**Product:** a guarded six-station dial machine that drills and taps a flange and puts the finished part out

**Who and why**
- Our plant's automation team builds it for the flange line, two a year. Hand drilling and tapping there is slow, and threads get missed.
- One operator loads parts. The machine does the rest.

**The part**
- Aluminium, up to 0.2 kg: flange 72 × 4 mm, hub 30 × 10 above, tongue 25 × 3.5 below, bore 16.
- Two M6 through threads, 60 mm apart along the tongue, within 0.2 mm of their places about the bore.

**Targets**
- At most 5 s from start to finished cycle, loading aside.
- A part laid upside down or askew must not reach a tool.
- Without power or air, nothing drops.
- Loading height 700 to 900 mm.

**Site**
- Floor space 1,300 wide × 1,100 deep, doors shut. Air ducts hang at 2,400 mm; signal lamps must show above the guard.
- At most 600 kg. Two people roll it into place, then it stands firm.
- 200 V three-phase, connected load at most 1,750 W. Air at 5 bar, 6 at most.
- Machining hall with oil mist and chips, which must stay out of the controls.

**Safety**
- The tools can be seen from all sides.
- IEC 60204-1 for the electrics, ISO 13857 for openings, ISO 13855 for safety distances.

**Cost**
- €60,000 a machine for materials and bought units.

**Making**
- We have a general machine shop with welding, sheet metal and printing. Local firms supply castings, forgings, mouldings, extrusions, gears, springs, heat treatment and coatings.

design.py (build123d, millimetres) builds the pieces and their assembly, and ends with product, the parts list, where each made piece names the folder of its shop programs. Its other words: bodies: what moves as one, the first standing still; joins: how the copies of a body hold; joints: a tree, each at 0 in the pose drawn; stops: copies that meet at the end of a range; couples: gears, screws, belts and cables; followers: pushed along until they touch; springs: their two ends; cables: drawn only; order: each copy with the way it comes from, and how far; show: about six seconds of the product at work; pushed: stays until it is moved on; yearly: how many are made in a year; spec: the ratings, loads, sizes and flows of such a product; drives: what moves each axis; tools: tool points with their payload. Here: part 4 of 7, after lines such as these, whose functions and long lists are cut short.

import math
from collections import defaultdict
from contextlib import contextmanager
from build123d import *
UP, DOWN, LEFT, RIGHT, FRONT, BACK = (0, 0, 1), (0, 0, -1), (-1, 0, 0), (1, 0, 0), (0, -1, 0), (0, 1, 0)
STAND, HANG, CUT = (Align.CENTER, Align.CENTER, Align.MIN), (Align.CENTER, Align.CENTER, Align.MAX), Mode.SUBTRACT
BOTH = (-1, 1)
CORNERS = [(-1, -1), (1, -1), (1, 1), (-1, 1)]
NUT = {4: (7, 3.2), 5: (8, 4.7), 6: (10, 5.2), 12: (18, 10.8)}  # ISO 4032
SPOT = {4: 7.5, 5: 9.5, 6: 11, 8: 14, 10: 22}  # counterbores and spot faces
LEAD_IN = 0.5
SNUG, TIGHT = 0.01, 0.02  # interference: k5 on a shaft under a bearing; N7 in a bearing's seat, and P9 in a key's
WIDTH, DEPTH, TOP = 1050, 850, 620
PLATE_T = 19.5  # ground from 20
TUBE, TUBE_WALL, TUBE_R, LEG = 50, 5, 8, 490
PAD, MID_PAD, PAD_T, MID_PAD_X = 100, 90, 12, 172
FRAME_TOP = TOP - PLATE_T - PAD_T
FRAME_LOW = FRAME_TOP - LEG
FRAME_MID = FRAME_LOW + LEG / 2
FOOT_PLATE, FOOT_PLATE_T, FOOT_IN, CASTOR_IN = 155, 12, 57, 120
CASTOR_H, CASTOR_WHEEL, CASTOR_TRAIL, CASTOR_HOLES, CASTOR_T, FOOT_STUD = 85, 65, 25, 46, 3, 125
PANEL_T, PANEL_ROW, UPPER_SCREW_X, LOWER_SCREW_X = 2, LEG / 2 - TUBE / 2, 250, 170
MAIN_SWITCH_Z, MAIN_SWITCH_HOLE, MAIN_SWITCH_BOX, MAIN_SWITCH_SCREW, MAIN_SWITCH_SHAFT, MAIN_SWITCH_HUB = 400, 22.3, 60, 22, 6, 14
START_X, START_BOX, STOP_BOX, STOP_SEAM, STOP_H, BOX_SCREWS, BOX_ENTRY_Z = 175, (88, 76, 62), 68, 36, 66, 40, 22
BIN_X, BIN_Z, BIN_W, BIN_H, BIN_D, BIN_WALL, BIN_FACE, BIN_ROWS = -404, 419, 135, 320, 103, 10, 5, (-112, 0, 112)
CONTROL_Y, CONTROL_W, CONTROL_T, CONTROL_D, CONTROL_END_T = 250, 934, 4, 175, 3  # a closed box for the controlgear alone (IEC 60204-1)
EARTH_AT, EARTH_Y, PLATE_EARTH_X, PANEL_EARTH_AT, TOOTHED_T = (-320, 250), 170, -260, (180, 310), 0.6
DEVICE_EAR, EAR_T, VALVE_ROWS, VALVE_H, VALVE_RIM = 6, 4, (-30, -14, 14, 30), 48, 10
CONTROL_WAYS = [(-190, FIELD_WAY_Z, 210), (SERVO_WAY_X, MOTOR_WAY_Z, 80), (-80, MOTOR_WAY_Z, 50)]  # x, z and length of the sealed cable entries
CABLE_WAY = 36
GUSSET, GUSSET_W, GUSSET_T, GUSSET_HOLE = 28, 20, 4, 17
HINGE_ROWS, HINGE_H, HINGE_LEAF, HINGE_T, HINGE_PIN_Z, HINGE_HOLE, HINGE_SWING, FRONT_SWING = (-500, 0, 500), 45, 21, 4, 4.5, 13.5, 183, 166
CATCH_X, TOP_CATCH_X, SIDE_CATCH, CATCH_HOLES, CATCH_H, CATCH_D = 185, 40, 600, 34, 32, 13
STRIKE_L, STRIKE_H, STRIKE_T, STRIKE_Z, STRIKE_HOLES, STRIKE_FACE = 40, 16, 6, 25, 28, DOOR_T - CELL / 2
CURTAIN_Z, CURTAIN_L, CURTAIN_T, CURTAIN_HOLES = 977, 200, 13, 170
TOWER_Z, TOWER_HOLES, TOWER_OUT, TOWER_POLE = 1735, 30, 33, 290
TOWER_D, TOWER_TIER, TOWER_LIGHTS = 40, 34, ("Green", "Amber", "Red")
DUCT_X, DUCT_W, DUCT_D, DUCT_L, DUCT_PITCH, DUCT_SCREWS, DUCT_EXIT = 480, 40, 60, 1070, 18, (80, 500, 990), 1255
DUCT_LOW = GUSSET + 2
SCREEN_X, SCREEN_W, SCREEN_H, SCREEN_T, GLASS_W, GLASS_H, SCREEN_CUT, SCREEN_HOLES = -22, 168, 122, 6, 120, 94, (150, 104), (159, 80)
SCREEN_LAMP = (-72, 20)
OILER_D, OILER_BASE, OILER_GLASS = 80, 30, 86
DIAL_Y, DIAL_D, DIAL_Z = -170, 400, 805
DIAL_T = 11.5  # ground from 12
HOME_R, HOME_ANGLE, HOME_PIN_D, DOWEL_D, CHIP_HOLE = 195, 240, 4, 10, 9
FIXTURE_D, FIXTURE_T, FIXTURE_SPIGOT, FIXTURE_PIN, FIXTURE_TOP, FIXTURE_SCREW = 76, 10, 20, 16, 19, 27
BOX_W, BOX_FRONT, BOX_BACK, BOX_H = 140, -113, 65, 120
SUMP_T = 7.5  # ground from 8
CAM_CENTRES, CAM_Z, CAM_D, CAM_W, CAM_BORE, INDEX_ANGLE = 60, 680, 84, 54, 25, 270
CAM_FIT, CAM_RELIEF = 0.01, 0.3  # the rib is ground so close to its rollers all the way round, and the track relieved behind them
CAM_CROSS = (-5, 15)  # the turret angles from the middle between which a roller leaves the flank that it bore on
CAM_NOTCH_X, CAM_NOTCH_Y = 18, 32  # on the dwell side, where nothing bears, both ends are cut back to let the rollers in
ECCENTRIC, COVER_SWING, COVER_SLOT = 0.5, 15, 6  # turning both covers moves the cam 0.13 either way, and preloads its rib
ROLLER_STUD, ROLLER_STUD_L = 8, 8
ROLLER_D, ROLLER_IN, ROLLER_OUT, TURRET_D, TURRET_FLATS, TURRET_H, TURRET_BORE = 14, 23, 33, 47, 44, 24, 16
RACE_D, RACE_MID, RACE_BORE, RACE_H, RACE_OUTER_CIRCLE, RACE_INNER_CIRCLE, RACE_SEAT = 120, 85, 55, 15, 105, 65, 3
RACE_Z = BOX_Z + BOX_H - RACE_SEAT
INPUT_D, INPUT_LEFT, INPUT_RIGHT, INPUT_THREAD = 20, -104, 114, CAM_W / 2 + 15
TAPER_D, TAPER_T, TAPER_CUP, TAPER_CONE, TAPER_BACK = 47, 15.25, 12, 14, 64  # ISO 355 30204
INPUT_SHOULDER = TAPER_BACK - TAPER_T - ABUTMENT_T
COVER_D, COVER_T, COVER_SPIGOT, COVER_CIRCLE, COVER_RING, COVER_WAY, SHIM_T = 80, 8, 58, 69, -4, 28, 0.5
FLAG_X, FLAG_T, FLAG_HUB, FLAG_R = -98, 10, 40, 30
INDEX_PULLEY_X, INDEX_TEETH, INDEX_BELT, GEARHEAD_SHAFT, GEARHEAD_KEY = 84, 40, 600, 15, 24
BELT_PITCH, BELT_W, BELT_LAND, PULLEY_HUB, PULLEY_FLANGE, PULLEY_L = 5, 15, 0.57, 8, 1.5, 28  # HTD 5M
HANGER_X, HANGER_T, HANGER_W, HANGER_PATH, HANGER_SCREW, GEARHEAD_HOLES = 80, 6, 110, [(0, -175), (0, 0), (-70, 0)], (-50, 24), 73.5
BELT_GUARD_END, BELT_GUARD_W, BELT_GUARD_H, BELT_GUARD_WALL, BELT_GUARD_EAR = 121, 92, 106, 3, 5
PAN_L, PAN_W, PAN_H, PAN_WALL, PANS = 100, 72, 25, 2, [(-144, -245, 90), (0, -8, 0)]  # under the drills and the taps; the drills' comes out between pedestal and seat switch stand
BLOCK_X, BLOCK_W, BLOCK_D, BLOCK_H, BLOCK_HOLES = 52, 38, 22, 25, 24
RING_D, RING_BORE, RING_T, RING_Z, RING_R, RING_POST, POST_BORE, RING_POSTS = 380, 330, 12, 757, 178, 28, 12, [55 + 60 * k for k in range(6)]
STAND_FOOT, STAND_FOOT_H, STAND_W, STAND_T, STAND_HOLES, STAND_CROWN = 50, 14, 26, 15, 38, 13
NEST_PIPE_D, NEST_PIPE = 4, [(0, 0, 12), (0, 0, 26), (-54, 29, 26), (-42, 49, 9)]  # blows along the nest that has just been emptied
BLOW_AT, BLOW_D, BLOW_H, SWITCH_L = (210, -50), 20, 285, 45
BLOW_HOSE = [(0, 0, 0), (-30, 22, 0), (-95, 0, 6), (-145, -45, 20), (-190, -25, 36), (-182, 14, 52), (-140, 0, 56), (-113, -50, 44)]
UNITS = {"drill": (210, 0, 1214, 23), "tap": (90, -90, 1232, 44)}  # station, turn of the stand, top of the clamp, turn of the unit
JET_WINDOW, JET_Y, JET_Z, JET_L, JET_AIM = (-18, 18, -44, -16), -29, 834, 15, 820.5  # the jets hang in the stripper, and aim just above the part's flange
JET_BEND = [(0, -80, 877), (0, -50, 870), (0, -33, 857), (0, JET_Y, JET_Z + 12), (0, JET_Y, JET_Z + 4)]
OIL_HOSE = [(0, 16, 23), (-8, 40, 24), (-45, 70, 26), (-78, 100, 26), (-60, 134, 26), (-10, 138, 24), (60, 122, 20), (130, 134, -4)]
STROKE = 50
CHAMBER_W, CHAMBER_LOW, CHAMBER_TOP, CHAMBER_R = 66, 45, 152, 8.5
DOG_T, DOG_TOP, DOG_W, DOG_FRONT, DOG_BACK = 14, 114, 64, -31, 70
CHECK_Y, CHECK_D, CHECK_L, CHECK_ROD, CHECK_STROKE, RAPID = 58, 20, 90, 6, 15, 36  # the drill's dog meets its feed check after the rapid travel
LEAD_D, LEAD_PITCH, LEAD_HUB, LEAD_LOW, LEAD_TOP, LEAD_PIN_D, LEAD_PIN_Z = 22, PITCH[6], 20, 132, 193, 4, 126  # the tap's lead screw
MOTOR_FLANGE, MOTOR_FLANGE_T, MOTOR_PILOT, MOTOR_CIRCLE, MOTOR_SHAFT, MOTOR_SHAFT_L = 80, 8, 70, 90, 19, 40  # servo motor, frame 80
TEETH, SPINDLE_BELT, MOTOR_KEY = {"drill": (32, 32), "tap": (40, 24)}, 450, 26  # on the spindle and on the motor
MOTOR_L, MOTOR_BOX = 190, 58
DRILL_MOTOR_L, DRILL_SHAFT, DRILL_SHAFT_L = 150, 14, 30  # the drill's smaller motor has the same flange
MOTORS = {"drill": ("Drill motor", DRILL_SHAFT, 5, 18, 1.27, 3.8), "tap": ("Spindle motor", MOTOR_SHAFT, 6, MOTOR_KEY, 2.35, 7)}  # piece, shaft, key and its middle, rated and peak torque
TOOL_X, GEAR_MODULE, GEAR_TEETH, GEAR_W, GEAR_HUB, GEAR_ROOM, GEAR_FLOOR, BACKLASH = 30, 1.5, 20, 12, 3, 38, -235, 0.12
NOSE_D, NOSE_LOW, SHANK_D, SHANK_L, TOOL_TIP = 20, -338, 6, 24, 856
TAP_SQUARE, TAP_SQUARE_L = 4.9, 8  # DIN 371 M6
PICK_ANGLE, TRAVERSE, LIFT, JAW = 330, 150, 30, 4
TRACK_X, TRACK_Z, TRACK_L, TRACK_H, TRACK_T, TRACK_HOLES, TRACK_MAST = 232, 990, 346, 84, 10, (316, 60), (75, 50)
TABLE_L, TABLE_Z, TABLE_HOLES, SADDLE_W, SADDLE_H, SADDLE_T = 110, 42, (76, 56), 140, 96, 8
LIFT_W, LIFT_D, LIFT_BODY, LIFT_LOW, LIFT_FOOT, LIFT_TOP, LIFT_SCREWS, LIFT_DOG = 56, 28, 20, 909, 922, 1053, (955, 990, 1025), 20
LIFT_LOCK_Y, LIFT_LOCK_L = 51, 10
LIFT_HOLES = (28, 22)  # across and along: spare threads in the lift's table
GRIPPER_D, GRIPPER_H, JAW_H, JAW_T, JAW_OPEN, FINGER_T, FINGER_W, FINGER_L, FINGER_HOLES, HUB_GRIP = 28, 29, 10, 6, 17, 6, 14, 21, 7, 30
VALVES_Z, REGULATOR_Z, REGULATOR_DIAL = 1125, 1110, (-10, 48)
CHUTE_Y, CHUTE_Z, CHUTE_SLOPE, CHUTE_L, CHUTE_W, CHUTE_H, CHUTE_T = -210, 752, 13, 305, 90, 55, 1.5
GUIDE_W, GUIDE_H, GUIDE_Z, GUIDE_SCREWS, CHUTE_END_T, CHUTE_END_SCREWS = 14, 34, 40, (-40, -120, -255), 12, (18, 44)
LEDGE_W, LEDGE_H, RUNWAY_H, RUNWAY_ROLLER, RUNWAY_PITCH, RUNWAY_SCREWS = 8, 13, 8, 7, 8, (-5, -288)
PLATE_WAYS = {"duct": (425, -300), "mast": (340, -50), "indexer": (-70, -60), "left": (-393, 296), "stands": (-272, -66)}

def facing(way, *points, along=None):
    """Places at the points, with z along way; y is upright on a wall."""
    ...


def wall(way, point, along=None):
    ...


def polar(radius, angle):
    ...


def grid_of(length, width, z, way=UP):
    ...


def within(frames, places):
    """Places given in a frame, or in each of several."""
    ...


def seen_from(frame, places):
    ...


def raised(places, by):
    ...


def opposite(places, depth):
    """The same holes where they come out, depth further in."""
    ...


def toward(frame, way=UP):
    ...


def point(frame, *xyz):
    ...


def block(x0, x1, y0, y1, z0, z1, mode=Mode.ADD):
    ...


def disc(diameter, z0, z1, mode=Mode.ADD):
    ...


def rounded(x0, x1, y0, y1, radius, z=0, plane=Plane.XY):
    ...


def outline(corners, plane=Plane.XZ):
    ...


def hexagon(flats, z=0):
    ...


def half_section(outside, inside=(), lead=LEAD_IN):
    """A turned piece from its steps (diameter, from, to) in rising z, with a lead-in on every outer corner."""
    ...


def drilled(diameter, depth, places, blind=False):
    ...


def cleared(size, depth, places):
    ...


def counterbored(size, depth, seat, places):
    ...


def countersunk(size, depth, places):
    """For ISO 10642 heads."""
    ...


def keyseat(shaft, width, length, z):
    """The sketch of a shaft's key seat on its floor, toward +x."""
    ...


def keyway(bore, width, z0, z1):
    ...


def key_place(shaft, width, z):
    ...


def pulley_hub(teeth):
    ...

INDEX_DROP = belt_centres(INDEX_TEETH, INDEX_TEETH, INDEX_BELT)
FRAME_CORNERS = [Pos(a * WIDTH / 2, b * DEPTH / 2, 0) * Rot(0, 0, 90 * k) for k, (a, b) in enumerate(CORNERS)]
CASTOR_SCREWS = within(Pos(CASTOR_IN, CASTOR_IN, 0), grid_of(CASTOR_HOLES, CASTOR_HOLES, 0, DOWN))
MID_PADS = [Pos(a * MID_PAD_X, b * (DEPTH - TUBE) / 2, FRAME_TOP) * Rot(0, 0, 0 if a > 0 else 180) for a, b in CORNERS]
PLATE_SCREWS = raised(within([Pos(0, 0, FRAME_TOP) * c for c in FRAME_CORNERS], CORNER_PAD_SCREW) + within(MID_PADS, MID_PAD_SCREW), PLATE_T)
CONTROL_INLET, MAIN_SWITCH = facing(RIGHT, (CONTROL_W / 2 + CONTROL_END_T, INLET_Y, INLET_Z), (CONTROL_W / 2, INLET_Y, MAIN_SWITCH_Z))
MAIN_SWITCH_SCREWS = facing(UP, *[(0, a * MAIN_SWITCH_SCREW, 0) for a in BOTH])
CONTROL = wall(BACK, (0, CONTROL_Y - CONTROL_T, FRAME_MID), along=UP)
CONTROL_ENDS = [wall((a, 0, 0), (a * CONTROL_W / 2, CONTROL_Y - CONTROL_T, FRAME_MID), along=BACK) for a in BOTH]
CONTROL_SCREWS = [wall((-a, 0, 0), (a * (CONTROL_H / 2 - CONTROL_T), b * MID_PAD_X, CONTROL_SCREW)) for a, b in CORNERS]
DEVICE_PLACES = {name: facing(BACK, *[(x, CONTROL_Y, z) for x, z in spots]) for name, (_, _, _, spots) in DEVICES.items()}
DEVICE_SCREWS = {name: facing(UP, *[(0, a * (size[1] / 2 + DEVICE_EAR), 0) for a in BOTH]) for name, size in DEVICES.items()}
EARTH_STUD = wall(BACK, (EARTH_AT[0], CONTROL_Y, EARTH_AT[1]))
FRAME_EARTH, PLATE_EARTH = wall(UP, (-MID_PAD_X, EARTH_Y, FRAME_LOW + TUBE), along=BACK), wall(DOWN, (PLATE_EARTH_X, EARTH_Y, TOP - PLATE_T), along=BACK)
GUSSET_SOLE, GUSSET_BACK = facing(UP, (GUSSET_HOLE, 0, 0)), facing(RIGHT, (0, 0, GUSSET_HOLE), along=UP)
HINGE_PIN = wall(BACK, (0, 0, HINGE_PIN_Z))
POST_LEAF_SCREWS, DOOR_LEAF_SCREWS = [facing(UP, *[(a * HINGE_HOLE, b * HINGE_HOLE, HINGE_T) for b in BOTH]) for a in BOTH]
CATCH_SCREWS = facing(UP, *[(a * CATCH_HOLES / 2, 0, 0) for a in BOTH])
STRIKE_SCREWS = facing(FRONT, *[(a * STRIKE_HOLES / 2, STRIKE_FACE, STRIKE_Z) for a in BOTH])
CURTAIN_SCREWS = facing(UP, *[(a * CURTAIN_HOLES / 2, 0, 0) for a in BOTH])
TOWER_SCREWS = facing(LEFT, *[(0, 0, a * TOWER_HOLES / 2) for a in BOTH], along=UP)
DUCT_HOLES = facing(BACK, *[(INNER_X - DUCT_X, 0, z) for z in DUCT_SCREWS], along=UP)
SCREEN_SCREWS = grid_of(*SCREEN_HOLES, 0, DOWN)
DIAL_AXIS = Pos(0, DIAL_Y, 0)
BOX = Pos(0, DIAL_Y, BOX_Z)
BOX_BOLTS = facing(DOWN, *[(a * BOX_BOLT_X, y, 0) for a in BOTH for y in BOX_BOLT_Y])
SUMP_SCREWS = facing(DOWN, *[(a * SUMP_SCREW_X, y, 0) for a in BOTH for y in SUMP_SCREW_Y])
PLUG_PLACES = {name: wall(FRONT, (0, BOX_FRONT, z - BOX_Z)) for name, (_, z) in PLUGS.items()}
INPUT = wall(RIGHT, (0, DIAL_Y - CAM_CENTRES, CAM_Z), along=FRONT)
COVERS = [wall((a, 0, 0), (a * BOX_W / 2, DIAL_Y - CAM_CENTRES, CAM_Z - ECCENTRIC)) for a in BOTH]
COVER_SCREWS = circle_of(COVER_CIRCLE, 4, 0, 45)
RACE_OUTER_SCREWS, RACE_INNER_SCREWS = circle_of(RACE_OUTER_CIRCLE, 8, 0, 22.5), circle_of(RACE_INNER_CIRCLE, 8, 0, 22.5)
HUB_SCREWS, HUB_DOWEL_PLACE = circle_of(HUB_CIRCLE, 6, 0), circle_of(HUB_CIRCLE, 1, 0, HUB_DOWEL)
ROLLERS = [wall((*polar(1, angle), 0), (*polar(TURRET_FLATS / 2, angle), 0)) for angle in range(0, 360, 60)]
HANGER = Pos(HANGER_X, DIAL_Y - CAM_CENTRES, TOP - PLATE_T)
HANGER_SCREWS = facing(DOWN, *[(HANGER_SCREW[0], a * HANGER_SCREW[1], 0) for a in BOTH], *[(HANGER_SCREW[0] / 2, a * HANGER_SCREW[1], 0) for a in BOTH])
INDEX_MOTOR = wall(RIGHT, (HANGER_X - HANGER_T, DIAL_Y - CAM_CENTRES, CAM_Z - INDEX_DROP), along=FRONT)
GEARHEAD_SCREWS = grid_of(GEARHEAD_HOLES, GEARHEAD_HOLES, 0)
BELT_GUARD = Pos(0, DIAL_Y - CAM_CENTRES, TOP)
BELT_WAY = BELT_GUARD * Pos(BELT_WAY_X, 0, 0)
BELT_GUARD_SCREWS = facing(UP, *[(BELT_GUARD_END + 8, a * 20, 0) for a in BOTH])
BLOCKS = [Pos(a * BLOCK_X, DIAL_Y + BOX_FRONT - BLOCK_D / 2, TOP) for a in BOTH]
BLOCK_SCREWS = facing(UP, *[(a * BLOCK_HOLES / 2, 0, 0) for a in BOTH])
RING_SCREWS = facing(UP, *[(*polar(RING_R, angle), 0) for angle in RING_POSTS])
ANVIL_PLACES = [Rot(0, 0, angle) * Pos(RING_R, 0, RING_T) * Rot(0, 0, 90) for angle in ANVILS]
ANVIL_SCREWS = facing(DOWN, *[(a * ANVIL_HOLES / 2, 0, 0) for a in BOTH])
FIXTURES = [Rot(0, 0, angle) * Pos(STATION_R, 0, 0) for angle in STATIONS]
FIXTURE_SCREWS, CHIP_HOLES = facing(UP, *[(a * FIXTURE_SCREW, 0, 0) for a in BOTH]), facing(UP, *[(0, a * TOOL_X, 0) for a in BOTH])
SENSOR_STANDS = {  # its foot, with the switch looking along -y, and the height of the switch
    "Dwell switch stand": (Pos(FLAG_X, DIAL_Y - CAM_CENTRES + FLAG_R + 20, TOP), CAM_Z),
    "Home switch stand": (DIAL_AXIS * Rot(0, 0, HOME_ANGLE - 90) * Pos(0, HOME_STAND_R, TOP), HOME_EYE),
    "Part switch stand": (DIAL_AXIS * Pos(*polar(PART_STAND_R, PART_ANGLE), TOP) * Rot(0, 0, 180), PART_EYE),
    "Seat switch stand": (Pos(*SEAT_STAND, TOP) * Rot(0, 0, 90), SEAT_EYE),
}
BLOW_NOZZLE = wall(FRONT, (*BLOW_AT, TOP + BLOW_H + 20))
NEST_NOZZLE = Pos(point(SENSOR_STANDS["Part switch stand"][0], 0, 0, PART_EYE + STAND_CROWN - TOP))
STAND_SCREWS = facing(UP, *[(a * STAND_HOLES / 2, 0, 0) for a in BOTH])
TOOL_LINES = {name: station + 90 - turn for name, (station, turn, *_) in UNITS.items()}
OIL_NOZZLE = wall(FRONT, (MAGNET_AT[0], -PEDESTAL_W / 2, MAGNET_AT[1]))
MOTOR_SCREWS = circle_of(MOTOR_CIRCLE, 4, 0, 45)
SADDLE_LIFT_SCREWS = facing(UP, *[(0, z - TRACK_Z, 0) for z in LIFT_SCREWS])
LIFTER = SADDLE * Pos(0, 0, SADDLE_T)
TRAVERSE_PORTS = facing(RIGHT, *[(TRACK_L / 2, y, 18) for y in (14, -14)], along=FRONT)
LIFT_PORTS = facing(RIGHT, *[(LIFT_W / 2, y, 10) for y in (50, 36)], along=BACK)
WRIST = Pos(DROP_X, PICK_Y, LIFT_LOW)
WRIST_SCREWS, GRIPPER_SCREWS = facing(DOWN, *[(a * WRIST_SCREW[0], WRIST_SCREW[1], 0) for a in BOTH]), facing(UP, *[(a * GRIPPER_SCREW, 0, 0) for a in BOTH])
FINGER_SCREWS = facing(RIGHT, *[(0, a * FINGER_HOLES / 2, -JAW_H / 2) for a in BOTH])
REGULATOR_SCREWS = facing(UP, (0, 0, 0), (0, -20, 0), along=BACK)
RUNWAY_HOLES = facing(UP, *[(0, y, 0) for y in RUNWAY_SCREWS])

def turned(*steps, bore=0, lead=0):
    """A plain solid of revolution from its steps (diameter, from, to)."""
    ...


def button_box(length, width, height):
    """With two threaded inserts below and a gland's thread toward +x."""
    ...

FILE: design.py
def make_start_guard():
    with BuildPart() as guard:
        revolve(half_section([(38, START_BOX[2], START_BOX[2] + 18)], [(0, START_BOX[2], START_BOX[2] + 2), (31, START_BOX[2] + 2, START_BOX[2] + 18)], 1), Axis.Z)
    return guard.part


def make_start_button():
    return turned((30.6, START_BOX[2] + 2, START_BOX[2] + 15), lead=1)


def make_stop_box():
    return button_box(STOP_BOX, STOP_BOX, STOP_SEAM)


def make_stop_lid():
    with BuildPart() as lid:
        extrude(rounded(-STOP_BOX / 2, STOP_BOX / 2, -STOP_BOX / 2, STOP_BOX / 2, 5, STOP_SEAM), amount=STOP_H - STOP_SEAM)
        fillet(lid.edges().group_by(Axis.Z)[-1], 4)
        block(4 - STOP_BOX / 2, STOP_BOX / 2 - 4, 4 - STOP_BOX / 2, STOP_BOX / 2 - 4, STOP_SEAM, STOP_H - 4, CUT)
    return lid.part


def mushroom(diameter, z):
    with BuildPart() as head:
        add(turned((0.7 * diameter, z, z + 14), (diameter, z + 14, z + 14 + diameter / 3)))
        fillet(head.edges().group_by(Axis.Z)[-1], diameter / 5)
    return head.part


def make_stop_head():
    return mushroom(36, STOP_H)


def make_fibre_sensor():
    with BuildPart() as sensor:
        add(turned((4, -BIN_WALL, 0), (3, 0, 12)))
        extrude(hexagon(7), amount=3)
    return sensor.part


def make_gusset():
    with BuildPart() as gusset:
        extrude(outline([(0, 0), (GUSSET, 0), (GUSSET, GUSSET_T), (GUSSET_T, GUSSET), (0, GUSSET)]), amount=GUSSET_W / 2, both=True)
        block(GUSSET_T, GUSSET, 3 - GUSSET_W / 2, GUSSET_W / 2 - 3, GUSSET_T, GUSSET, CUT)
        cleared(5, GUSSET_T, raised(GUSSET_SOLE + GUSSET_BACK, GUSSET_T))
    return gusset.part


def hinge_leaf(side, knuckles, holes):
    with BuildPart() as leaf:
        extrude(rounded(side * (HINGE_PIN_Z + 0.5), side * HINGE_LEAF, -HINGE_H / 2, HINGE_H / 2, 2), amount=HINGE_T)
        for y0, y1 in knuckles:
            block(0, side * HINGE_HOLE, y0, y1, 0, HINGE_T)
            with Locations(HINGE_PIN):
                disc(2 * HINGE_PIN_Z, y0, y1)
        countersunk(4, HINGE_T, holes)
    return leaf.part


def make_hinge_post_leaf():
    with BuildPart() as leaf:
        add(hinge_leaf(-1, [(a * (HINGE_H / 6 + 0.1), a * HINGE_H / 2) for a in BOTH], POST_LEAF_SCREWS))
        with Locations(HINGE_PIN):
            disc(4, -HINGE_H / 2, HINGE_H / 2)
    return leaf.part


def make_hinge_door_leaf():
    with BuildPart() as leaf:
        add(hinge_leaf(1, [(-HINGE_H / 6, HINGE_H / 6)], DOOR_LEAF_SCREWS))
        with Locations(HINGE_PIN):
            disc(4.1, -HINGE_H / 2, HINGE_H / 2, CUT)
    return leaf.part


def make_door_catch():
    with BuildPart() as catch:
        extrude(rounded(-23, 23, -CATCH_D / 2, CATCH_D / 2, 2), amount=EAR_T)
        block(-12, 12, STRIKE_FACE + STRIKE_T, CATCH_D / 2, 0, CATCH_H)
        cleared(4, EAR_T, raised(CATCH_SCREWS, EAR_T))
    return catch.part


def make_strike_plate():
    """The catch's own counterpart, with the coded magnet that its switch answers to."""
    with BuildPart() as strike:
        extrude(rounded(-STRIKE_L / 2, STRIKE_L / 2, STRIKE_Z - STRIKE_H / 2, STRIKE_Z + STRIKE_H / 2, 2, -STRIKE_FACE, Plane.XZ), amount=-STRIKE_T)
        drilled(4, STRIKE_T, STRIKE_SCREWS)
    return strike.part


def make_light_curtain():
    """Its lens looks along -z, past the doors."""
    with BuildPart() as curtain:
        extrude(rounded(-CURTAIN_L / 2, CURTAIN_L / 2, -9, 34, 2), amount=CURTAIN_T)
        block(8 - CURTAIN_L / 2, CURTAIN_L / 2 - 8, 22, 30, 0, 1, CUT)
        counterbored(4, CURTAIN_T, CURTAIN_T - EAR_T, raised(CURTAIN_SCREWS, CURTAIN_T))
    return curtain.part


def make_tower_pole():
    with BuildPart() as pole:
        block(-EAR_T, 0, -11, 11, -24, 24)
        block(-TOWER_OUT, 0, -9, 9, -7, 7)
        with Locations((-TOWER_OUT, 0)):
            top = TOWER_POLE + (1 + len(TOWER_LIGHTS)) * TOWER_TIER
            add(turned((22, -9, 9), (13, 9, TOWER_POLE), (TOWER_D, TOWER_POLE, TOWER_POLE + TOWER_TIER), (20, TOWER_POLE + TOWER_TIER, top), (TOWER_D, top, top + 6), bore=8))
        cleared(4, EAR_T, raised(TOWER_SCREWS, EAR_T))
    return pole.part


def make_tower_light(colour):
    low = TOWER_POLE + (1 + TOWER_LIGHTS.index(colour)) * TOWER_TIER
    with BuildPart() as light:
        with Locations((-TOWER_OUT, 0)):
            add(turned((TOWER_D, low, low + TOWER_TIER), bore=TOWER_D - 6, lead=0.5))
    return light.part


def make_duct():
    """Slotted toward the machine, and cut away where the cables come and go."""
    with BuildPart() as duct:
        block(-DUCT_W / 2, DUCT_W / 2, 0, DUCT_D - 2, DUCT_LOW, DUCT_L)
        block(2 - DUCT_W / 2, DUCT_W / 2 - 2, 2, DUCT_D, 0, DUCT_L, CUT)
        with Locations(*[(-DUCT_W / 2, DUCT_D / 2, z) for z in range(100, DUCT_L - 10, DUCT_PITCH)]):
            Box(6, DUCT_D - 24, 7, mode=CUT)
        for low, high in ((DUCT_LOW, 90), (DUCT_EXIT - TOP - 30, DUCT_EXIT - TOP + 60)):
            block(-DUCT_W / 2, 3 - DUCT_W / 2, 8, DUCT_D - 6, low, high, CUT)
        cleared(4, 2, raised(DUCT_HOLES, 2))
    return duct.part


def make_duct_lid():
    with BuildPart() as lid:
        block(-1.5 - DUCT_W / 2, DUCT_W / 2 + 1.5, DUCT_D - 7, DUCT_D, DUCT_LOW, DUCT_L)
        block(-DUCT_W / 2, DUCT_W / 2, 0, DUCT_D - 2, 0, DUCT_L, CUT)
    return lid.part


def make_touch_panel():
    with BuildPart() as panel:
        extrude(rounded(-SCREEN_W / 2, SCREEN_W / 2, -SCREEN_H / 2, SCREEN_H / 2, 3), amount=SCREEN_T)
        chamfer(panel.edges().group_by(Axis.Z)[-1], 1)
        extrude(rounded(1 - SCREEN_CUT[0] / 2, SCREEN_CUT[0] / 2 - 1, 1 - SCREEN_CUT[1] / 2, SCREEN_CUT[1] / 2 - 1, 3), amount=-30)
        add(make_touch_screen(1), mode=CUT)
        drilled(4, SCREEN_T - 0.8, SCREEN_SCREWS)
        drilled(4, 1, facing(UP, (*SCREEN_LAMP, SCREEN_T)))
    return panel.part


def make_touch_screen(recess=0):
    with BuildPart() as screen:
        block(-GLASS_W / 2, GLASS_W / 2, -GLASS_H / 2, GLASS_H / 2, SCREEN_T - 3, SCREEN_T - 1 + recess)
    return screen.part


def switch_barrel():
    return turned((15, -34, -12), (16, -12, 0))


def make_button_body():
    with BuildPart() as body:
        add(switch_barrel())
        extrude(rounded(-12, 12, -9, 9, 1), amount=5)
    return body.part


def make_button_lens():
    with BuildPart() as lens:
        extrude(rounded(-10.5, 10.5, -7.5, 7.5, 1, 5), amount=3)
    return lens.part


def make_switch_key():
    with BuildPart() as key:
        disc(11, 5, 8)
        extrude(rounded(-7, 7, 8, 26, 4, 0, Plane.YZ), amount=1, both=True)
    return key.part


def make_panel_stop_body():
    with BuildPart() as body:
        add(switch_barrel())
        disc(34, 0, 1.5)
    return body.part


def make_panel_stop_head():
    return mushroom(28, 1.5)


def make_oiler_body():
    """Sight feed, base, needle, lid and toggle."""
    high = OILER_BASE + OILER_GLASS
    return turned((7, -62, -48), (14, -48, -14), (16, -14, 0), (24, 0, 6), (OILER_D, 6, OILER_BASE), (7, OILER_BASE, high), (OILER_D, high, high + 3), (30, high + 3, high + 10), (48, high + 10, high + 18), (22, high + 18, high + 26), (44, high + 26, high + 32), lead=0.8)


def make_oiler_glass():
    return turned((OILER_D - 2, OILER_BASE, OILER_BASE + OILER_GLASS), bore=OILER_D - 8)


def jointed_hose(*through):
    """Ball-and-socket links along a curve."""
    with BuildLine() as line:
        curve = Spline(*through, tangents=[BACK, Vector(through[-1]) - Vector(through[-2])])
    count = round(curve.length / 12)
    joints = [curve @ (k / count) for k in range(count + 1)]
    with BuildPart() as link:
        revolve(outline([(0, 0), (4.5, 0), (6.5, 2.5), (6.5, 6), (3.6, 10), (3, 14), (0, 14)]), Axis.Z)
    with BuildPart() as hose:
        with Locations(*[Plane(start, z_dir=end - start if k else BACK) for k, (start, end) in enumerate(zip(joints, joints[1:]))]):
            add(link.part)
    return hose.part


def make_nozzle_base():
    """A pot magnet with a needle valve; y is upright."""
    with BuildPart() as base:
        add(turned((72, 0, 14), lead=1.5))
        block(-8, 8, -22, 16, 14, 32)
        with Locations(wall(FRONT, (0, -22, 23))):
            add(turned((13, 0, 16), (10, 16, 28)))
    return base.part


def make_nozzle_handle():
    with BuildPart() as handle:
        extrude(rounded(-16, 8, -35, -25, 3, 29.5), amount=7)
    return handle.part


def make_nozzle_hose(name):
    """It ends in the stripper's window. Its two jets pass under the stripper and the spindles' noses, to where the tools enter the part."""
    stand = OIL_NOZZLE.inverse() * Rot(0, 0, TOOL_LINES[name])
    fork = Vector(0, JET_Y, JET_Z)
    with BuildPart() as hose:
        add(jointed_hose(*OIL_HOSE, *[point(stand, *spot) for spot in JET_BEND]))
        with Locations(stand * Pos(fork)):
            Box(10, 12, 10)
        with Locations(*[stand * Plane(fork, z_dir=Vector(a * TOOL_X, 0, JET_AIM) - fork).location for a in BOTH]):
            Cone(3, 1.5, JET_L, align=STAND)
    return hose.part


def make_blow_block():
    """y is upright, as on the oil nozzle."""
    with BuildPart() as nozzle:
        with Locations(wall(BACK, (0, 0, 0))):
            add(turned((8, -32, -20), (20, -20, 0), lead=0.5))
    return nozzle.part


def make_blow_hose():
    return jointed_hose(*BLOW_HOSE)


def make_nest_nozzle():
    """A copper pipe, bent by hand, on an M5 stud; the tube comes in from +x."""
    with BuildPart() as nozzle:
        with BuildLine() as pipe:
            FilletPolyline(*NEST_PIPE, radius=2 * NEST_PIPE_D)
        with BuildSketch(Plane(NEST_PIPE[0])):
            Circle(NEST_PIPE_D / 2)
        sweep(path=pipe.wire())
        extrude(hexagon(10), amount=NEST_PIPE[0][2])
        disc(5, -4, 0)
        with Locations(wall(RIGHT, (0, 0, 6))):
            disc(8, 0, 14)
    return nozzle.part


# ---------------------------------------------------------------- bought: drives and sensors

def dial_angle(cam):
    """Cycloidal law: one station for each turn of the cam, which is drawn in the middle of its dwell."""
    turns, cam = divmod(cam, 360)
    share = min(max((cam - (360 - INDEX_ANGLE) / 2) / INDEX_ANGLE, 0), 1)
    return 60 * (turns + share - math.sin(math.tau * share) / math.tau)


def roller_point(cam, radius):
    """Where a point of a roller's axis lies on the cam."""
    across, along = polar(radius, dial_angle(cam) - 30)
    return Vector(along, CAM_CENTRES - across, 0).rotate(Axis.X, -cam)


def cam_track():
    """Each roller bears on the flank toward the cam's middle, so that two of them squeeze the rib at every angle, moving or still.
    A roller changes flanks as it passes the middle; its two neighbours then hold the turret."""
    radii, sections = (ROLLER_IN - 4, *range(ROLLER_IN + 1, ROLLER_OUT + 2, 2)), []
    for cam in range(-240, 601, 5):
        axis = (roller_point(cam, ROLLER_OUT) - roller_point(cam, ROLLER_IN)).normalized()
        sections.append([])
        for radius, side in [(radius, side) for side in BOTH[::-1] for radius in radii[::side]]:
            normal = (roller_point(cam + 0.1, radius) - roller_point(cam - 0.1, radius)).cross(axis).normalized() * side
            past = math.copysign(1, normal.X) * (dial_angle(cam) - 30)
            behind = min(max((past - CAM_CROSS[0]) / (CAM_CROSS[1] - CAM_CROSS[0]), 0), 1)
            sections[-1].append(roller_point(cam, radius) + normal * (ROLLER_D / 2 + CAM_FIT + CAM_RELIEF * math.sin(behind * math.pi / 2) ** 2))
    rails = [Edge.make_spline(list(corners), parameters=list(range(len(sections)))) for corners in zip(*sections)]
    flanks = [Face.make_surface_from_curves(rail, rails[k - 1]) for k, rail in enumerate(rails)]
    ends = [Face.make_surface_from_curves(Edge.make_line(end[k], end[k + 1]), Edge.make_line(end[-1 - k], end[-2 - k])) for end in (sections[0], sections[-1]) for k in range(len(radii) - 1)]
    return Solid(Shell(flanks + ends))


def make_globoidal_cam():
    """About x, with the turret toward +y."""
    with BuildPart() as cam:
        with BuildSketch():
            Rectangle(CAM_W, CAM_D / 2, align=(Align.CENTER, Align.MIN))
            with Locations((0, CAM_CENTRES)):
                Circle(ROLLER_IN + 1, mode=CUT)
        revolve(axis=Axis.X)
        add(cam_track(), mode=CUT)
        for a in BOTH:
            block(a * CAM_NOTCH_X, a * CAM_W, CAM_NOTCH_Y, CAM_D, -CAM_D, CAM_D, CUT)
        with Locations(wall(RIGHT, (0, 0, 0), along=FRONT)):
            disc(CAM_BORE, -CAM_W, CAM_W, CUT)
            keyway(CAM_BORE, 8, -CAM_W, CAM_W)
    return cam.part


def make_cam_follower():
    with BuildPart() as roller:
        add(turned((ROLLER_STUD + TIGHT, -ROLLER_STUD_L, 0), (10, 0, ROLLER_IN - TURRET_FLATS / 2), (ROLLER_D, ROLLER_IN - TURRET_FLATS / 2, ROLLER_OUT - TURRET_FLATS / 2), lead=0.3))
        extrude(hexagon(3, ROLLER_OUT - TURRET_FLATS / 2), amount=-3, mode=CUT)
    return roller.part


def motor_shaft(diameter, length, key, middle):
    """With the stub that runs in the motor's front bearing."""
    with BuildPart() as shaft:
        add(turned((diameter + 6, -20, -12), (diameter, -12, length), lead=LEAD_IN))
        extrude(keyseat(diameter, key, 20, middle), amount=key, mode=CUT)
    return shaft.part


def shaft_room(diameter, pilot):
    return turned((diameter + 6.1, -20.05, -11.95), (diameter + 0.1, -11.95, pilot))


def make_index_motor():
    """Gearhead, motor, brake cover and terminal box."""
    with BuildPart() as motor:
        extrude(rounded(-45, 45, -45, 45, 8), amount=-75)
        add(turned((86, -235, -180), (88, -180, -75), (34, -75, 5), lead=1))
        block(-70, -40, -28, 28, -170, -100)
        add(shaft_room(GEARHEAD_SHAFT, 5), mode=CUT)
        drilled(6, 14, GEARHEAD_SCREWS)
    return motor.part


def make_index_motor_shaft():
    return motor_shaft(GEARHEAD_SHAFT, 40, 5, GEARHEAD_KEY)


def servo_motor(length, shaft):
    """Flange, stator with its corners cut away for the screws, brake and encoder, and the housing of its two plugs."""
    half = MOTOR_FLANGE / 2
    with BuildPart() as motor:
        extrude(rounded(-half, half, -half, half, 7), amount=30 - length)
        with Locations((0, 0, -MOTOR_FLANGE_T)), GridLocations(MOTOR_FLANGE, MOTOR_FLANGE, 2, 2):
            Box(29, 29, length, align=HANG, mode=CUT)
        add(turned((70, -length, -20), (MOTOR_PILOT, -20, 3), lead=1))
        block(-10, 25, half - 8, MOTOR_BOX, -100, -55)
        add(shaft_room(shaft, 3), mode=CUT)
        cleared(6, MOTOR_FLANGE_T, MOTOR_SCREWS)
    return motor.part


def make_spindle_motor():
    return servo_motor(MOTOR_L, MOTOR_SHAFT)


def make_drill_motor():
    return servo_motor(DRILL_MOTOR_L, DRILL_SHAFT)


def make_spindle_motor_shaft():
    return motor_shaft(MOTOR_SHAFT, MOTOR_SHAFT_L, 6, MOTOR_KEY)


def make_drill_motor_shaft():
    return motor_shaft(DRILL_SHAFT, DRILL_SHAFT_L, *MOTORS["drill"][2:4])


def make_feed_check():
    """z = 0 is the chamber's floor. The knob below sets the cutting feed: 6 mm/s, which is 0.12 a turn."""
    with BuildPart() as check:
        add(turned((16, -CHECK_L - 12, -CHECK_L), (CHECK_D, -CHECK_L, 0), lead=LEAD_IN))
        disc(CHECK_ROD + 0.1, -8, 0, CUT)
        disc(12.1, -12.05 - CHECK_STROKE, -7.95, CUT)
    return check.part


def make_feed_check_rod():
    return turned((12, -12, -8), (CHECK_ROD, -8, DOG_TOP - DOG_T - RAPID - CHAMBER_LOW))


def make_barrel_switch(length=SWITCH_L):
    """M8 x 1; its face lies on z = 0."""
    return turned((8, 0, length - 5), (6.5, length - 5, length), lead=0.3)


def make_speed_valve():
    """An M5 elbow with its needle; the tube leaves toward +y."""
    with BuildPart() as valve:
        add(turned((5, -4, 0), (9, 0, 17), (4, 17, 21), (7, 21, 25)))
        with Locations(wall(BACK, (0, 0, 10))):
            disc(8, 0, 18)
    return valve.part


def tool_length(name):
    return UNITS[name][2] + NOSE_LOW + SHANK_L - TOOL_TIP

def cutting_tool(diameter, length, point_length, flutes):
    """z = 0 is the end of its shank."""
    with BuildPart() as tool:
        revolve(outline([(0, 0), (0, -length), (0.3, -length), (diameter / 2, point_length - length), (diameter / 2, -SHANK_L - 2), (SHANK_D / 2 - 0.01, -SHANK_L), (SHANK_D / 2 - 0.01, 0)]), Axis.Z)
        with Locations((0, 0, -length)), PolarLocations(diameter / 2, flutes):
            Cylinder(0.3 * diameter, length - SHANK_L - 4, align=STAND, mode=CUT)
    return tool.part


def make_twist_drill():
    return cutting_tool(5, tool_length("drill"), 1.4, 2)


def make_machine_tap():
    with BuildPart() as tap:
        add(cutting_tool(5.9, tool_length("tap"), 3, 3))
        with BuildSketch():
            Circle(SHANK_D)
            Rectangle(TAP_SQUARE, TAP_SQUARE, mode=CUT)
        extrude(amount=-TAP_SQUARE_L, mode=CUT)
    return tap.part


def make_traverse_cylinder():
    """Two end blocks with their shock absorbers, drawn pushed in, and between them the tube with its dovetail guide."""
    inner, stop = TRACK_L / 2 - 30, (TRAVERSE + TABLE_L) / 2
    with BuildPart() as cylinder:
        block(-inner, inner, -35, 35, 0, 24)
        extrude(outline([(-14, 24), (14, 24), (19, 32), (-19, 32)], Plane.YZ), amount=inner, both=True)
        for a in BOTH:
            extrude(rounded(a * inner, a * TRACK_L / 2, -TRACK_H / 2, TRACK_H / 2, 2), amount=38)
            block(-inner, inner, a * 27, a * 31, 20, 24, CUT)
            with Locations(wall((a, 0, 0), (0, 26, 33))):
                disc(3, stop, stop + 2)
                disc(8, stop + 2, inner)
        counterbored(5, 38, 16, grid_of(*TRACK_HOLES, 38))
        drilled(7, 2, facing(UP, *[(x, 0, 32) for x in range(-125, 126, 25)]))  # the guide's sunk screws
        drilled(5, 6, TRAVERSE_PORTS)
    return cylinder.part


def make_traverse_table():
    with BuildPart() as table:
        block(-TABLE_L / 2, TABLE_L / 2, -35, 35, 24.1 - TABLE_Z, 0)
        extrude(outline([(-14.05, 24 - TABLE_Z), (14.05, 24 - TABLE_Z), (19.1, 32.05 - TABLE_Z), (-19.1, 32.05 - TABLE_Z)], Plane.YZ), amount=TABLE_L, both=True, mode=CUT)
        drilled(5, 10, grid_of(*TABLE_HOLES, 0))
    return table.part


def lift_guide(play):
    return outline([(-8 - play, LIFT_BODY - play), (8 + play, LIFT_BODY - play), (11 + play, LIFT_BODY + 4 + play), (-11 - play, LIFT_BODY + 4 + play)], Plane.XZ.offset(-(LIFT_TOP + LIFT_FOOT) / 2 + TRACK_Z))


def make_lift_cylinder():
    """y = 0 is the traverse's axis, z = 0 the saddle's face. Under the cap, a sprung pin locks the raised table until air comes to lower it."""
    low, top = LIFT_FOOT - TRACK_Z, LIFT_TOP - TRACK_Z
    with BuildPart() as cylinder:
        block(-LIFT_W / 2, LIFT_W / 2, low, top, 0, LIFT_BODY)
        extrude(lift_guide(0), amount=(top - low) / 2, both=True)
        block(16, 24, LIFT_DOG - LIFT - 5, LIFT_DOG + 5, LIFT_BODY - 6, LIFT_BODY, CUT)
        counterbored(5, LIFT_BODY + 4, 14, raised(SADDLE_LIFT_SCREWS, LIFT_BODY + 4))
        drilled(8.1, 70, facing(FRONT, *[(a * 14, low, 8) for a in BOTH]))
        drilled(5, 5, LIFT_PORTS)
        with Locations(wall(LEFT, (-LIFT_W / 2, LIFT_LOCK_Y, LIFT_BODY / 2))):
            disc(14, 0, LIFT_LOCK_L)
    return cylinder.part


def make_lift_table():
    """With its end plate, two piston rods and the dog that ends its stroke."""
    low, top = LIFT_LOW - TRACK_Z, LIFT_TOP - TRACK_Z - 20
    with BuildPart() as table:
        block(-LIFT_W / 2 + 2, LIFT_W / 2 - 2, low, top, LIFT_BODY + 0.05, LIFT_D + 1)
        extrude(lift_guide(0.05), amount=LIFT_TOP - LIFT_LOW, both=True, mode=CUT)
        block(-LIFT_W / 2 + 2, LIFT_W / 2 - 2, low, low + 12, 1, LIFT_D + 1)
        block(16.5, 23.5, LIFT_DOG - 5, LIFT_DOG + 5, LIFT_BODY - 5, LIFT_D)
        with Locations(*facing(BACK, *[(a * 14, low, 8) for a in BOTH])):
            disc(8, 0, 80)
        drilled(SPOT[5], LIFT_D - LIFT_BODY + 1, raised(SADDLE_LIFT_SCREWS, LIFT_D + 1))
        drilled(4, 10, seen_from(LIFTER, within(WRIST, WRIST_SCREWS)))
        drilled(4, 5, facing(UP, *[(a * LIFT_HOLES[0] / 2, row * LIFT_HOLES[1], LIFT_D + 1) for a in BOTH for row in (-1, 0, 1)]))
    return table.part


def jaw_slider(play, x0, x1):
    with BuildPart() as slider:
        block(x0, x1, -3 - play, 3 + play, 0, 3)
        block(x0, x1, -5 - play, 5 + play, 3 - play, 6 + play)
    return slider.part


def make_gripper():
    """z = 0 is the face of the jaws' guide. A spring behind its piston keeps 15 N on each jaw without air."""
    with BuildPart() as gripper:
        add(turned((GRIPPER_D, 8, GRIPPER_H), lead=1))
        extrude(rounded(-JAW_OPEN - 4, JAW_OPEN + 4, -8, 8, 2), amount=8)
        for a in BOTH:
            add(jaw_slider(0.05, a * JAW_OPEN, a * (JAW_OPEN - JAW_T - JAW)), mode=CUT)
        drilled(4, 9, raised(GRIPPER_SCREWS, GRIPPER_H))
    return gripper.part


def make_gripper_jaw():
    with BuildPart() as jaw:
        add(jaw_slider(0, -JAW_T, 0))
        block(-JAW_T, 0, -3, 3, -1, 0)
        block(-JAW_T, 0, -FINGER_W / 2, FINGER_W / 2, -JAW_H, -0.5)
        drilled(3, JAW_T, FINGER_SCREWS)
    return jaw.part


def make_roller_strip():
    first, last = RUNWAY_SCREWS
    with BuildPart() as strip:
        block(-LEDGE_W / 2, LEDGE_W / 2, CHUTE_END_T - CHUTE_L, 0, 0, 2)
        block(-LEDGE_W / 2, LEDGE_W / 2, last + 4, first - 4, 0, RUNWAY_H - RUNWAY_ROLLER / 2)
        with Locations(*facing(RIGHT, *[(0, y, RUNWAY_H - RUNWAY_ROLLER / 2) for y in range(last + 9, first - 8, RUNWAY_PITCH)])):
            Cylinder(RUNWAY_ROLLER / 2, LEDGE_W - 1)
        cleared(3, 2, raised(RUNWAY_HOLES, 2))
    return strip.part


def make_regulator_dial():
    with BuildPart() as dial:
        with Locations(REGULATOR_DIAL):
            disc(20, 20, 20.5)
    return dial.part


def make_regulator():
    """With its bracket, knob and gauge; y is upright."""
    with BuildPart() as regulator:
        block(-8, 8, -27, 10, 0, EAR_T)
        extrude(rounded(-30, 4, 10, 36, 3), amount=26)
        with Locations((-13, 23)):
            disc(16, 26, 44)
        with Locations(REGULATOR_DIAL):
            disc(26, 4, 20)
        cleared(4, EAR_T, raised(REGULATOR_SCREWS, EAR_T))
    return regulator.part


# ---------------------------------------------------------------- where each copy goes, and in which order

BELT_DRIVES = {"drill": ("Drill spindle pulley", "Drill motor pulley", "Drill belt"), "tap": ("Spindle pulley", "Motor pulley", "Spindle belt")}
TAP_TURN = 360 * STROKE // LEAD_PITCH
STANDARD = {"Cap screw": "ISO4762", "Button screw": "ISO7380", "Countersunk screw": "ISO10642", "Hexagon bolt": "ISO4017", "Set screw": "ISO4026"}
CAP, BUTTON, SUNK, BOLT, GRUB = STANDARD
places, bodies, fasteners = defaultdict(list), defaultdict(list), {}
joins, joints, couples, followers, springs, stops, drives, bench = [], [], [], [], [], [], [], [[]]


def copy_at(piece, spot, body="frame"):
    places[piece].append(spot)
    bodies[body].append(latest(piece))
    return latest(piece)


def latest(piece, before=0):
    return f"{piece}-{len(places[piece]) - before}"


def step(copies, way, travel):
    bench[-1].append({"put": copies, "from": list(way), "travel": travel})


def by_way_of(*moves):
    """The last step takes these straight moves, from its place outward."""
    bench[-1][-1] = {"put": bench[-1][-1]["put"], "path": [list(move) for move in moves]}


def put(piece, spots, travel=20, way=None, body="frame", held=None):
    """Copies of a piece, or of a unit {piece: body}. They come along way, or down their own z; held: (join, what to)."""
    parts, steps, made = piece if isinstance(piece, dict) else {piece: body}, defaultdict(list), []
    for spot in spots if isinstance(spots, list) else [spots]:
        copies = [copy_at(part, spot, carrier) for part, carrier in parts.items()]
        steps[way or toward(spot), len(made) * (len(parts) > 1)] += copies
        made.append(copies[0])
    for (direction, _), copies in steps.items():
        step(copies, direction, travel)
    if held:
        join(held[0], made, held[1])
    return made if isinstance(spots, list) else made[0]


def unit(*parts):
    return dict.fromkeys(parts, "frame")


def join(kind, copies, others):
    joins.extend([copy, other, kind] for copy in ([copies] if isinstance(copies, str) else copies) for other in ([others] if isinstance(others, str) else others))


def screws(kind, size, length, spots, body="frame", travel=None):
    """Set screws, cam nuts and all screws on the indexer, the spindle units and the unloader go in with medium thread-locker."""
    name = f"{kind} M{size}x{length}"
    fasteners[name] = f"{STANDARD[kind]} M{size}x{length}"
    return put(name, spots, travel or length + 1, body=body)


@contextmanager
def aside(group, way, travel):
    bench.append([])
    yield
    steps = bench.pop()
    bench[-1].append({"group": group, "steps": steps})
    step([f"@{group}"], way, travel)


def joint(name, kind, at, axis, on="frame", **more):
    joints.append({"name": name, "type": kind, "on": on, "moves": name, "at": list(point(at)), "axis": list(axis), **more})


def drive(name, by, rated, peak, speed, **more):
    drives.append({"joint": name, "by": by, "rated": rated, "peak": peak, "speed": speed, **more})


def placed(piece, name):
    return [spot * piece for spot in places[name]]


def fit_switch(piece, tip, face, length=SWITCH_L):
    """A barrel switch that looks out at the tip, locked by a nut on the face behind."""
    put(piece, tip, (tip.position - face.position).length + 1)
    put("Switch nut", face, length)


def fit_pulley(piece, at, teeth, bore, body):
    put(piece, at, 2 * PULLEY_L, body=body)
    length = min(10, 2 * round((pulley_hub(teeth) - bore) / 4 - 0.25))
    screws(GRUB, 5, length, [at * wall(BACK, (0, bore / 2 + length, PULLEY_HUB / 2))], body)
    return latest(piece)


def fit_belt(piece, at, follows, driver, pulleys):
    bench[-1].append({"put": [copy_at(piece, at)], "in_place": "wound"})  # the endless belt is slipped on with its motor unscrewed
    couples.append({"follows": follows, "drive": driver, "between": pulleys, "belt": latest(piece)})


def fit_regulator(at, length):
    regulator = put(unit("Air regulator", "Regulator dial"), at)
    join("glue", latest("Regulator dial"), regulator)
    screws(CAP, 4, length, within(at, raised(REGULATOR_SCREWS, EAR_T)))


def fit_earth_lugs(spots):
    """The washer's teeth bite through the coat."""
    put("Toothed washer M4", spots, 5)
    put("Earth lug", raised(spots, TOOTHED_T))
    screws(CAP, 4, 8, raised(spots, TOOTHED_T + 1))


def build_frame():
    """The pads are tacked on with the top plate screwed to them as their jig."""
    legs = dict(zip(CORNERS, put("Leg", within(FRAME_CORNERS, [Pos(TUBE / 2, TUBE / 2, FRAME_MID)]))))
    for level in BOTH:
        z = FRAME_MID + level * PANEL_ROW
        long = {b: put("Long rail", wall(RIGHT, (0, b * (DEPTH - TUBE) / 2, z), along=(0, b, 0)), TUBE + 5, (0, b, 0), held=("weld", [legs[a, b] for a in BOTH])) for b in BOTH}
        side = {a: put("Side rail", wall(BACK, (a * (WIDTH - TUBE) / 2, 0, z), along=(a, 0, 0)), TUBE + 5, (a, 0, 0), held=("weld", [legs[a, b] for b in BOTH])) for a in BOTH}
        put("Cross rail", [wall(BACK, (a * MID_PAD_X, 0, z), along=(0, 0, -level)) for a in BOTH], TUBE + 5, UP, held=("weld", [*long.values()]))
        plate, z = ("Corner pad", FRAME_TOP) if level > 0 else ("Foot plate", FRAME_LOW - FOOT_PLATE_T)
        for (a, b), corner in zip(CORNERS, FRAME_CORNERS):
            put(plate, Pos(0, 0, z) * corner, way=(0, 0, level), held=("weld", [legs[a, b], long[b], side[a]]))
    for (_, b), pad in zip(CORNERS, MID_PADS):
        put("Middle pad", pad, held=("weld", long[b]))
    soles = within(Pos(0, 0, FRAME_LOW - FOOT_PLATE_T), FRAME_CORNERS)
    put(unit("Castor fork", "Castor wheel"), [Pos(point(sole, CASTOR_IN, CASTOR_IN, 0)) * Rot(0, 0, 90 - 90 * a) for (a, _), sole in zip(CORNERS, soles)], 3, DOWN)
    screws(CAP, 6, 12, within(soles, raised(CASTOR_SCREWS, CASTOR_T)))
    with aside("feet", DOWN, 45):
        put("Levelling foot", within(FRAME_CORNERS, [Pos(FOOT_IN, FOOT_IN, 0)]))
        put("Nut M12", within(soles, [Pos(FOOT_IN, FOOT_IN, -NUT[12][1])]), 50)


def build_controls():
    with aside("control box", BACK, CONTROL_D + 10):
        plate = put("Control plate", CONTROL)
        for piece, end in zip(("Control end", "Control inlet end"), CONTROL_ENDS):
            put(piece, end, held=("weld", plate))
    put("End washer M5", opposite(within(CONTROL, CONTROL_SCREWS), CONTROL_T), CONTROL_D, BACK)
    screws(CAP, 5, 12, within(CONTROL, CONTROL_SCREWS))
    for x, z, length in CONTROL_WAYS:
        put(f"Cable entry {length}", wall(FRONT, (x, CONTROL_Y - CONTROL_T, z)), CONTROL_T + 4)
    put({"Main switch": "frame", "Main switch shaft": "main switch"}, MAIN_SWITCH, MAIN_SWITCH_BOX + 5, LEFT)
    screws(CAP, 4, 10, within(MAIN_SWITCH, raised(MAIN_SWITCH_SCREWS, CONTROL_END_T)))
    put("Cable gland", CONTROL_INLET, 10)
    put("Lock nut", opposite([CONTROL_INLET], CONTROL_END_T), 10)
    for name, spots in DEVICE_PLACES.items():
        put(name, spots)
        screws(CAP, 4, 8, within(spots, raised(DEVICE_SCREWS[name], EAR_T)))
    fit_earth_lugs([EARTH_STUD * Rot(0, 0, -90), FRAME_EARTH])
    put("Top plate", Pos(0, 0, TOP))
    screws(SUNK, 8, 30, PLATE_SCREWS)
    fit_earth_lugs([PLATE_EARTH])
    put(f"Grommet {CABLE_WAY}", [Pos(*way, TOP) for way in PLATE_WAYS.values()], PLATE_T + 4)


def build_indexer():
    hub, race, turret = DIAL_AXIS * Pos(0, 0, DIAL_Z - DIAL_T), DIAL_AXIS * Pos(0, 0, RACE_Z), DIAL_AXIS * Pos(0, 0, CAM_Z)
    with aside("indexer", UP, 20):
        housing = put("Indexer housing", BOX)
        put("Output seal", race * Pos(0, 0, -2) * Rot(180, 0, 0), 15, UP, held=("press", housing))
        put({"Output bearing outer ring": "frame", "Output bearing inner ring": "dial"}, race)
        screws(CAP, 5, 16, within(race, raised(RACE_OUTER_SCREWS, RACE_H - 5.4)))
        shaft = put("Output shaft", hub, 100, body="dial")
        screws(CAP, 5, 35, within(hub, raised(RACE_INNER_SCREWS, -8)), "dial")
        put("Key 5x20", turret * Rot(0, 0, 90) * key_place(TURRET_BORE, 5, 0), 5, body="dial", held=("press", shaft))
        with aside("cam and turret", DOWN, 110):
            carrier = put("Turret", turret, body="dial", held=("press", shaft))
            rollers = put("Cam follower", within(turret, ROLLERS), ROLLER_STUD_L + 1, body="dial", held=("press", carrier))
            put("Globoidal cam", Pos(point(INPUT)), 20, FRONT, "index")
        under = turret * wall(DOWN, (0, 0, -TURRET_H / 2))
        put("End washer M6", under, body="dial")
        screws(CAP, 6, 12, raised([under], 2), "dial")
        with aside("input shaft", RIGHT, 180):
            shaft = put("Input shaft", INPUT, body="index")
            put("Key 8x25", INPUT * key_place(CAM_BORE, 8, 0), 8, body="index", held=("press", shaft))
        for cover in COVERS:
            end = cover * Pos(0, ECCENTRIC, 0)
            put("Cam nut", end * Pos(0, 0, (CAM_W - BOX_W) / 2), 100, body="index")
            put("Abutment ring", end * Pos(0, 0, INPUT_SHOULDER - BOX_W / 2), 70, body="index")
            cup = put({"Taper bearing cup": "frame", "Taper bearing cone": "index"}, end * wall(DOWN, (0, 0, TAPER_BACK - BOX_W / 2)), 70, toward(cover))
            join("press", latest("Taper bearing cone"), shaft)
            with aside(f"cover {len(places['Bearing cover']) + 1}", toward(cover), 65):
                lid = put("Bearing cover", cover, held=("press", cup))
                put("Cover shim", cover, 22, toward(cover, DOWN))
                put("Cover O-ring", cover * Pos(0, 0, COVER_RING), 18, toward(cover, DOWN))
                put("Input seal", end * wall(DOWN, (0, 0, COVER_T)), 10, toward(cover), held=("press", lid))
            screws(CAP, 5, 16, within(cover, raised(COVER_SCREWS, COVER_T)))
        put("Sump plate", BOX, way=DOWN, held=("glue", housing))  # anaerobic flange sealant keeps the oil in
        screws(SUNK, 5, 16, within(BOX, raised(SUMP_SCREWS, SUMP_T)))
        put("Oil plug", [BOX * PLUG_PLACES[name] for name in ("Drain plug", "Filler plug")], 8)
        put("Sight glass", BOX * PLUG_PLACES["Sight glass"], 8)
    screws(SUNK, 8, 45, within(Pos(0, DIAL_Y, TOP - PLATE_T), BOX_BOLTS))
    put("Locating block", BLOCKS)
    screws(CAP, 5, 35, within(BLOCKS, raised(BLOCK_SCREWS, BLOCK_H)))
    screws(GRUB, 6, 20, within(BLOCKS, facing(FRONT, (0, BLOCK_D / 2 - 20, BLOCK_H * 0.6))))

    put("Belt curb", BELT_WAY, held=("glue", "Top plate-1"))
    put("Motor hanger", HANGER, way=DOWN)
    screws(CAP, 6, 16, within(HANGER, raised(HANGER_SCREWS, HANGER_T)))
    put({"Index motor": "frame", "Index motor shaft": "index motor"}, INDEX_MOTOR, 50, LEFT)
    screws(CAP, 6, 16, within(INDEX_MOTOR, raised(GEARHEAD_SCREWS, HANGER_T)))
    put("Key 5x20", INDEX_MOTOR * key_place(GEARHEAD_SHAFT, 5, GEARHEAD_KEY), 6, body="index motor", held=("press", "Index motor shaft-1"))
    put("Key 6x20", INPUT * key_place(INPUT_D, 6, INDEX_PULLEY_X + PULLEY_L / 2), 7, body="index", held=("press", shaft))
    pulleys = [fit_pulley("Gearhead pulley", INPUT * Pos(0, INDEX_DROP, INDEX_PULLEY_X), INDEX_TEETH, GEARHEAD_SHAFT, "index motor"),
               fit_pulley("Input pulley", INPUT * Pos(0, 0, INDEX_PULLEY_X), INDEX_TEETH, INPUT_D, "index")]
    fit_belt("Index belt", INPUT * Pos(0, 0, INDEX_PULLEY_X) * Rot(0, 0, 90), "index motor", "index", pulleys)
    put("Belt guard", BELT_GUARD, BELT_GUARD_H)
    screws(CAP, 5, 12, within(BELT_GUARD, raised(BELT_GUARD_SCREWS, BELT_GUARD_EAR)))
    put("Dwell flag", INPUT * Pos(0, 0, FLAG_X), way=LEFT, body="index")
    screws(GRUB, 5, 10, [INPUT * wall(RIGHT, (FLAG_HUB / 2, 0, FLAG_X))], "index")
    joint("index", "hinge", INPUT, RIGHT)
    joint("index motor", "hinge", INDEX_MOTOR, RIGHT)
    joint("dial", "hinge", hub, UP)
    drive("index", ["Index motor-1", "Index motor shaft-1"], 12, 20, 360, brake=True)
    return rollers


def fit_switch_stand(name, switch, gap):
    foot, eye = SENSOR_STANDS[name]
    with aside(name.lower(), UP, 20):
        put(name, foot)
        tip = foot * wall(BACK, (0, -STAND_T / 2 - gap, eye - TOP))
        fit_switch(switch, tip, tip * Pos(0, 0, gap + STAND_T))
        if name == "Seat switch stand":
            put("Switch nut", opposite([tip], -gap), gap + 1)
    screws(CAP, 5, 25, within(foot, raised(STAND_SCREWS, STAND_FOOT_H)))


def build_dial():
    fit_switch_stand("Dwell switch stand", "Proximity switch", 11)
    fit_switch_stand("Home switch stand", "Proximity switch", 16.5)
    fit_switch_stand("Part switch stand", "Part sensor", 8)
    put("Chip pan", [Pos(x, y, TOP) * Rot(0, 0, turn) for x, y, turn in PANS], held=("rests", "Top plate-1"))
    put("Ring post", within(DIAL_AXIS * Pos(0, 0, TOP), RING_SCREWS))
    ring, face = DIAL_AXIS * Pos(0, 0, RING_Z), DIAL_AXIS * Pos(0, 0, DIAL_Z)
    with aside("support ring", UP, 60):
        put("Support ring", ring)
        put("Backup block", within(ring, ANVIL_PLACES))
        screws(CAP, 5, 20, within(within(ring, ANVIL_PLACES), raised(ANVIL_SCREWS, RING_T)))
    screws(CAP, 8, 160, within(ring, raised(RING_SCREWS, RING_T)))
    put("Dowel 10x30", within(face, raised(HUB_DOWEL_PLACE, -31)), 25, body="dial", held=("press", "Output shaft-1"))
    with aside("dial", UP, 40):
        dial = put("Dial", face, body="dial")
        put("Home pin", face * Pos(*polar(HOME_R, HOME_ANGLE), -30), 15, DOWN, "dial", ("press", dial))
        put("Fixture", within(face, FIXTURES), body="dial")
        screws(SUNK, 5, 20, within(within(face, FIXTURES), raised(FIXTURE_SCREWS, FIXTURE_T)), "dial")
    screws(SUNK, 8, 30, within(face, HUB_SCREWS), "dial")
    put("Dial cap", face, body="dial")
    screws(SUNK, 6, 25, raised([face], 15), "dial")
    put("Blow post", Pos(*BLOW_AT, TOP))
    screws(SUNK, 8, 35, facing(DOWN, (*BLOW_AT, TOP - PLATE_T)))
    put(unit("Blow nozzle block", "Blow nozzle hose"), BLOW_NOZZLE, 15, UP)
    put("Nest nozzle", NEST_NOZZLE, 6)
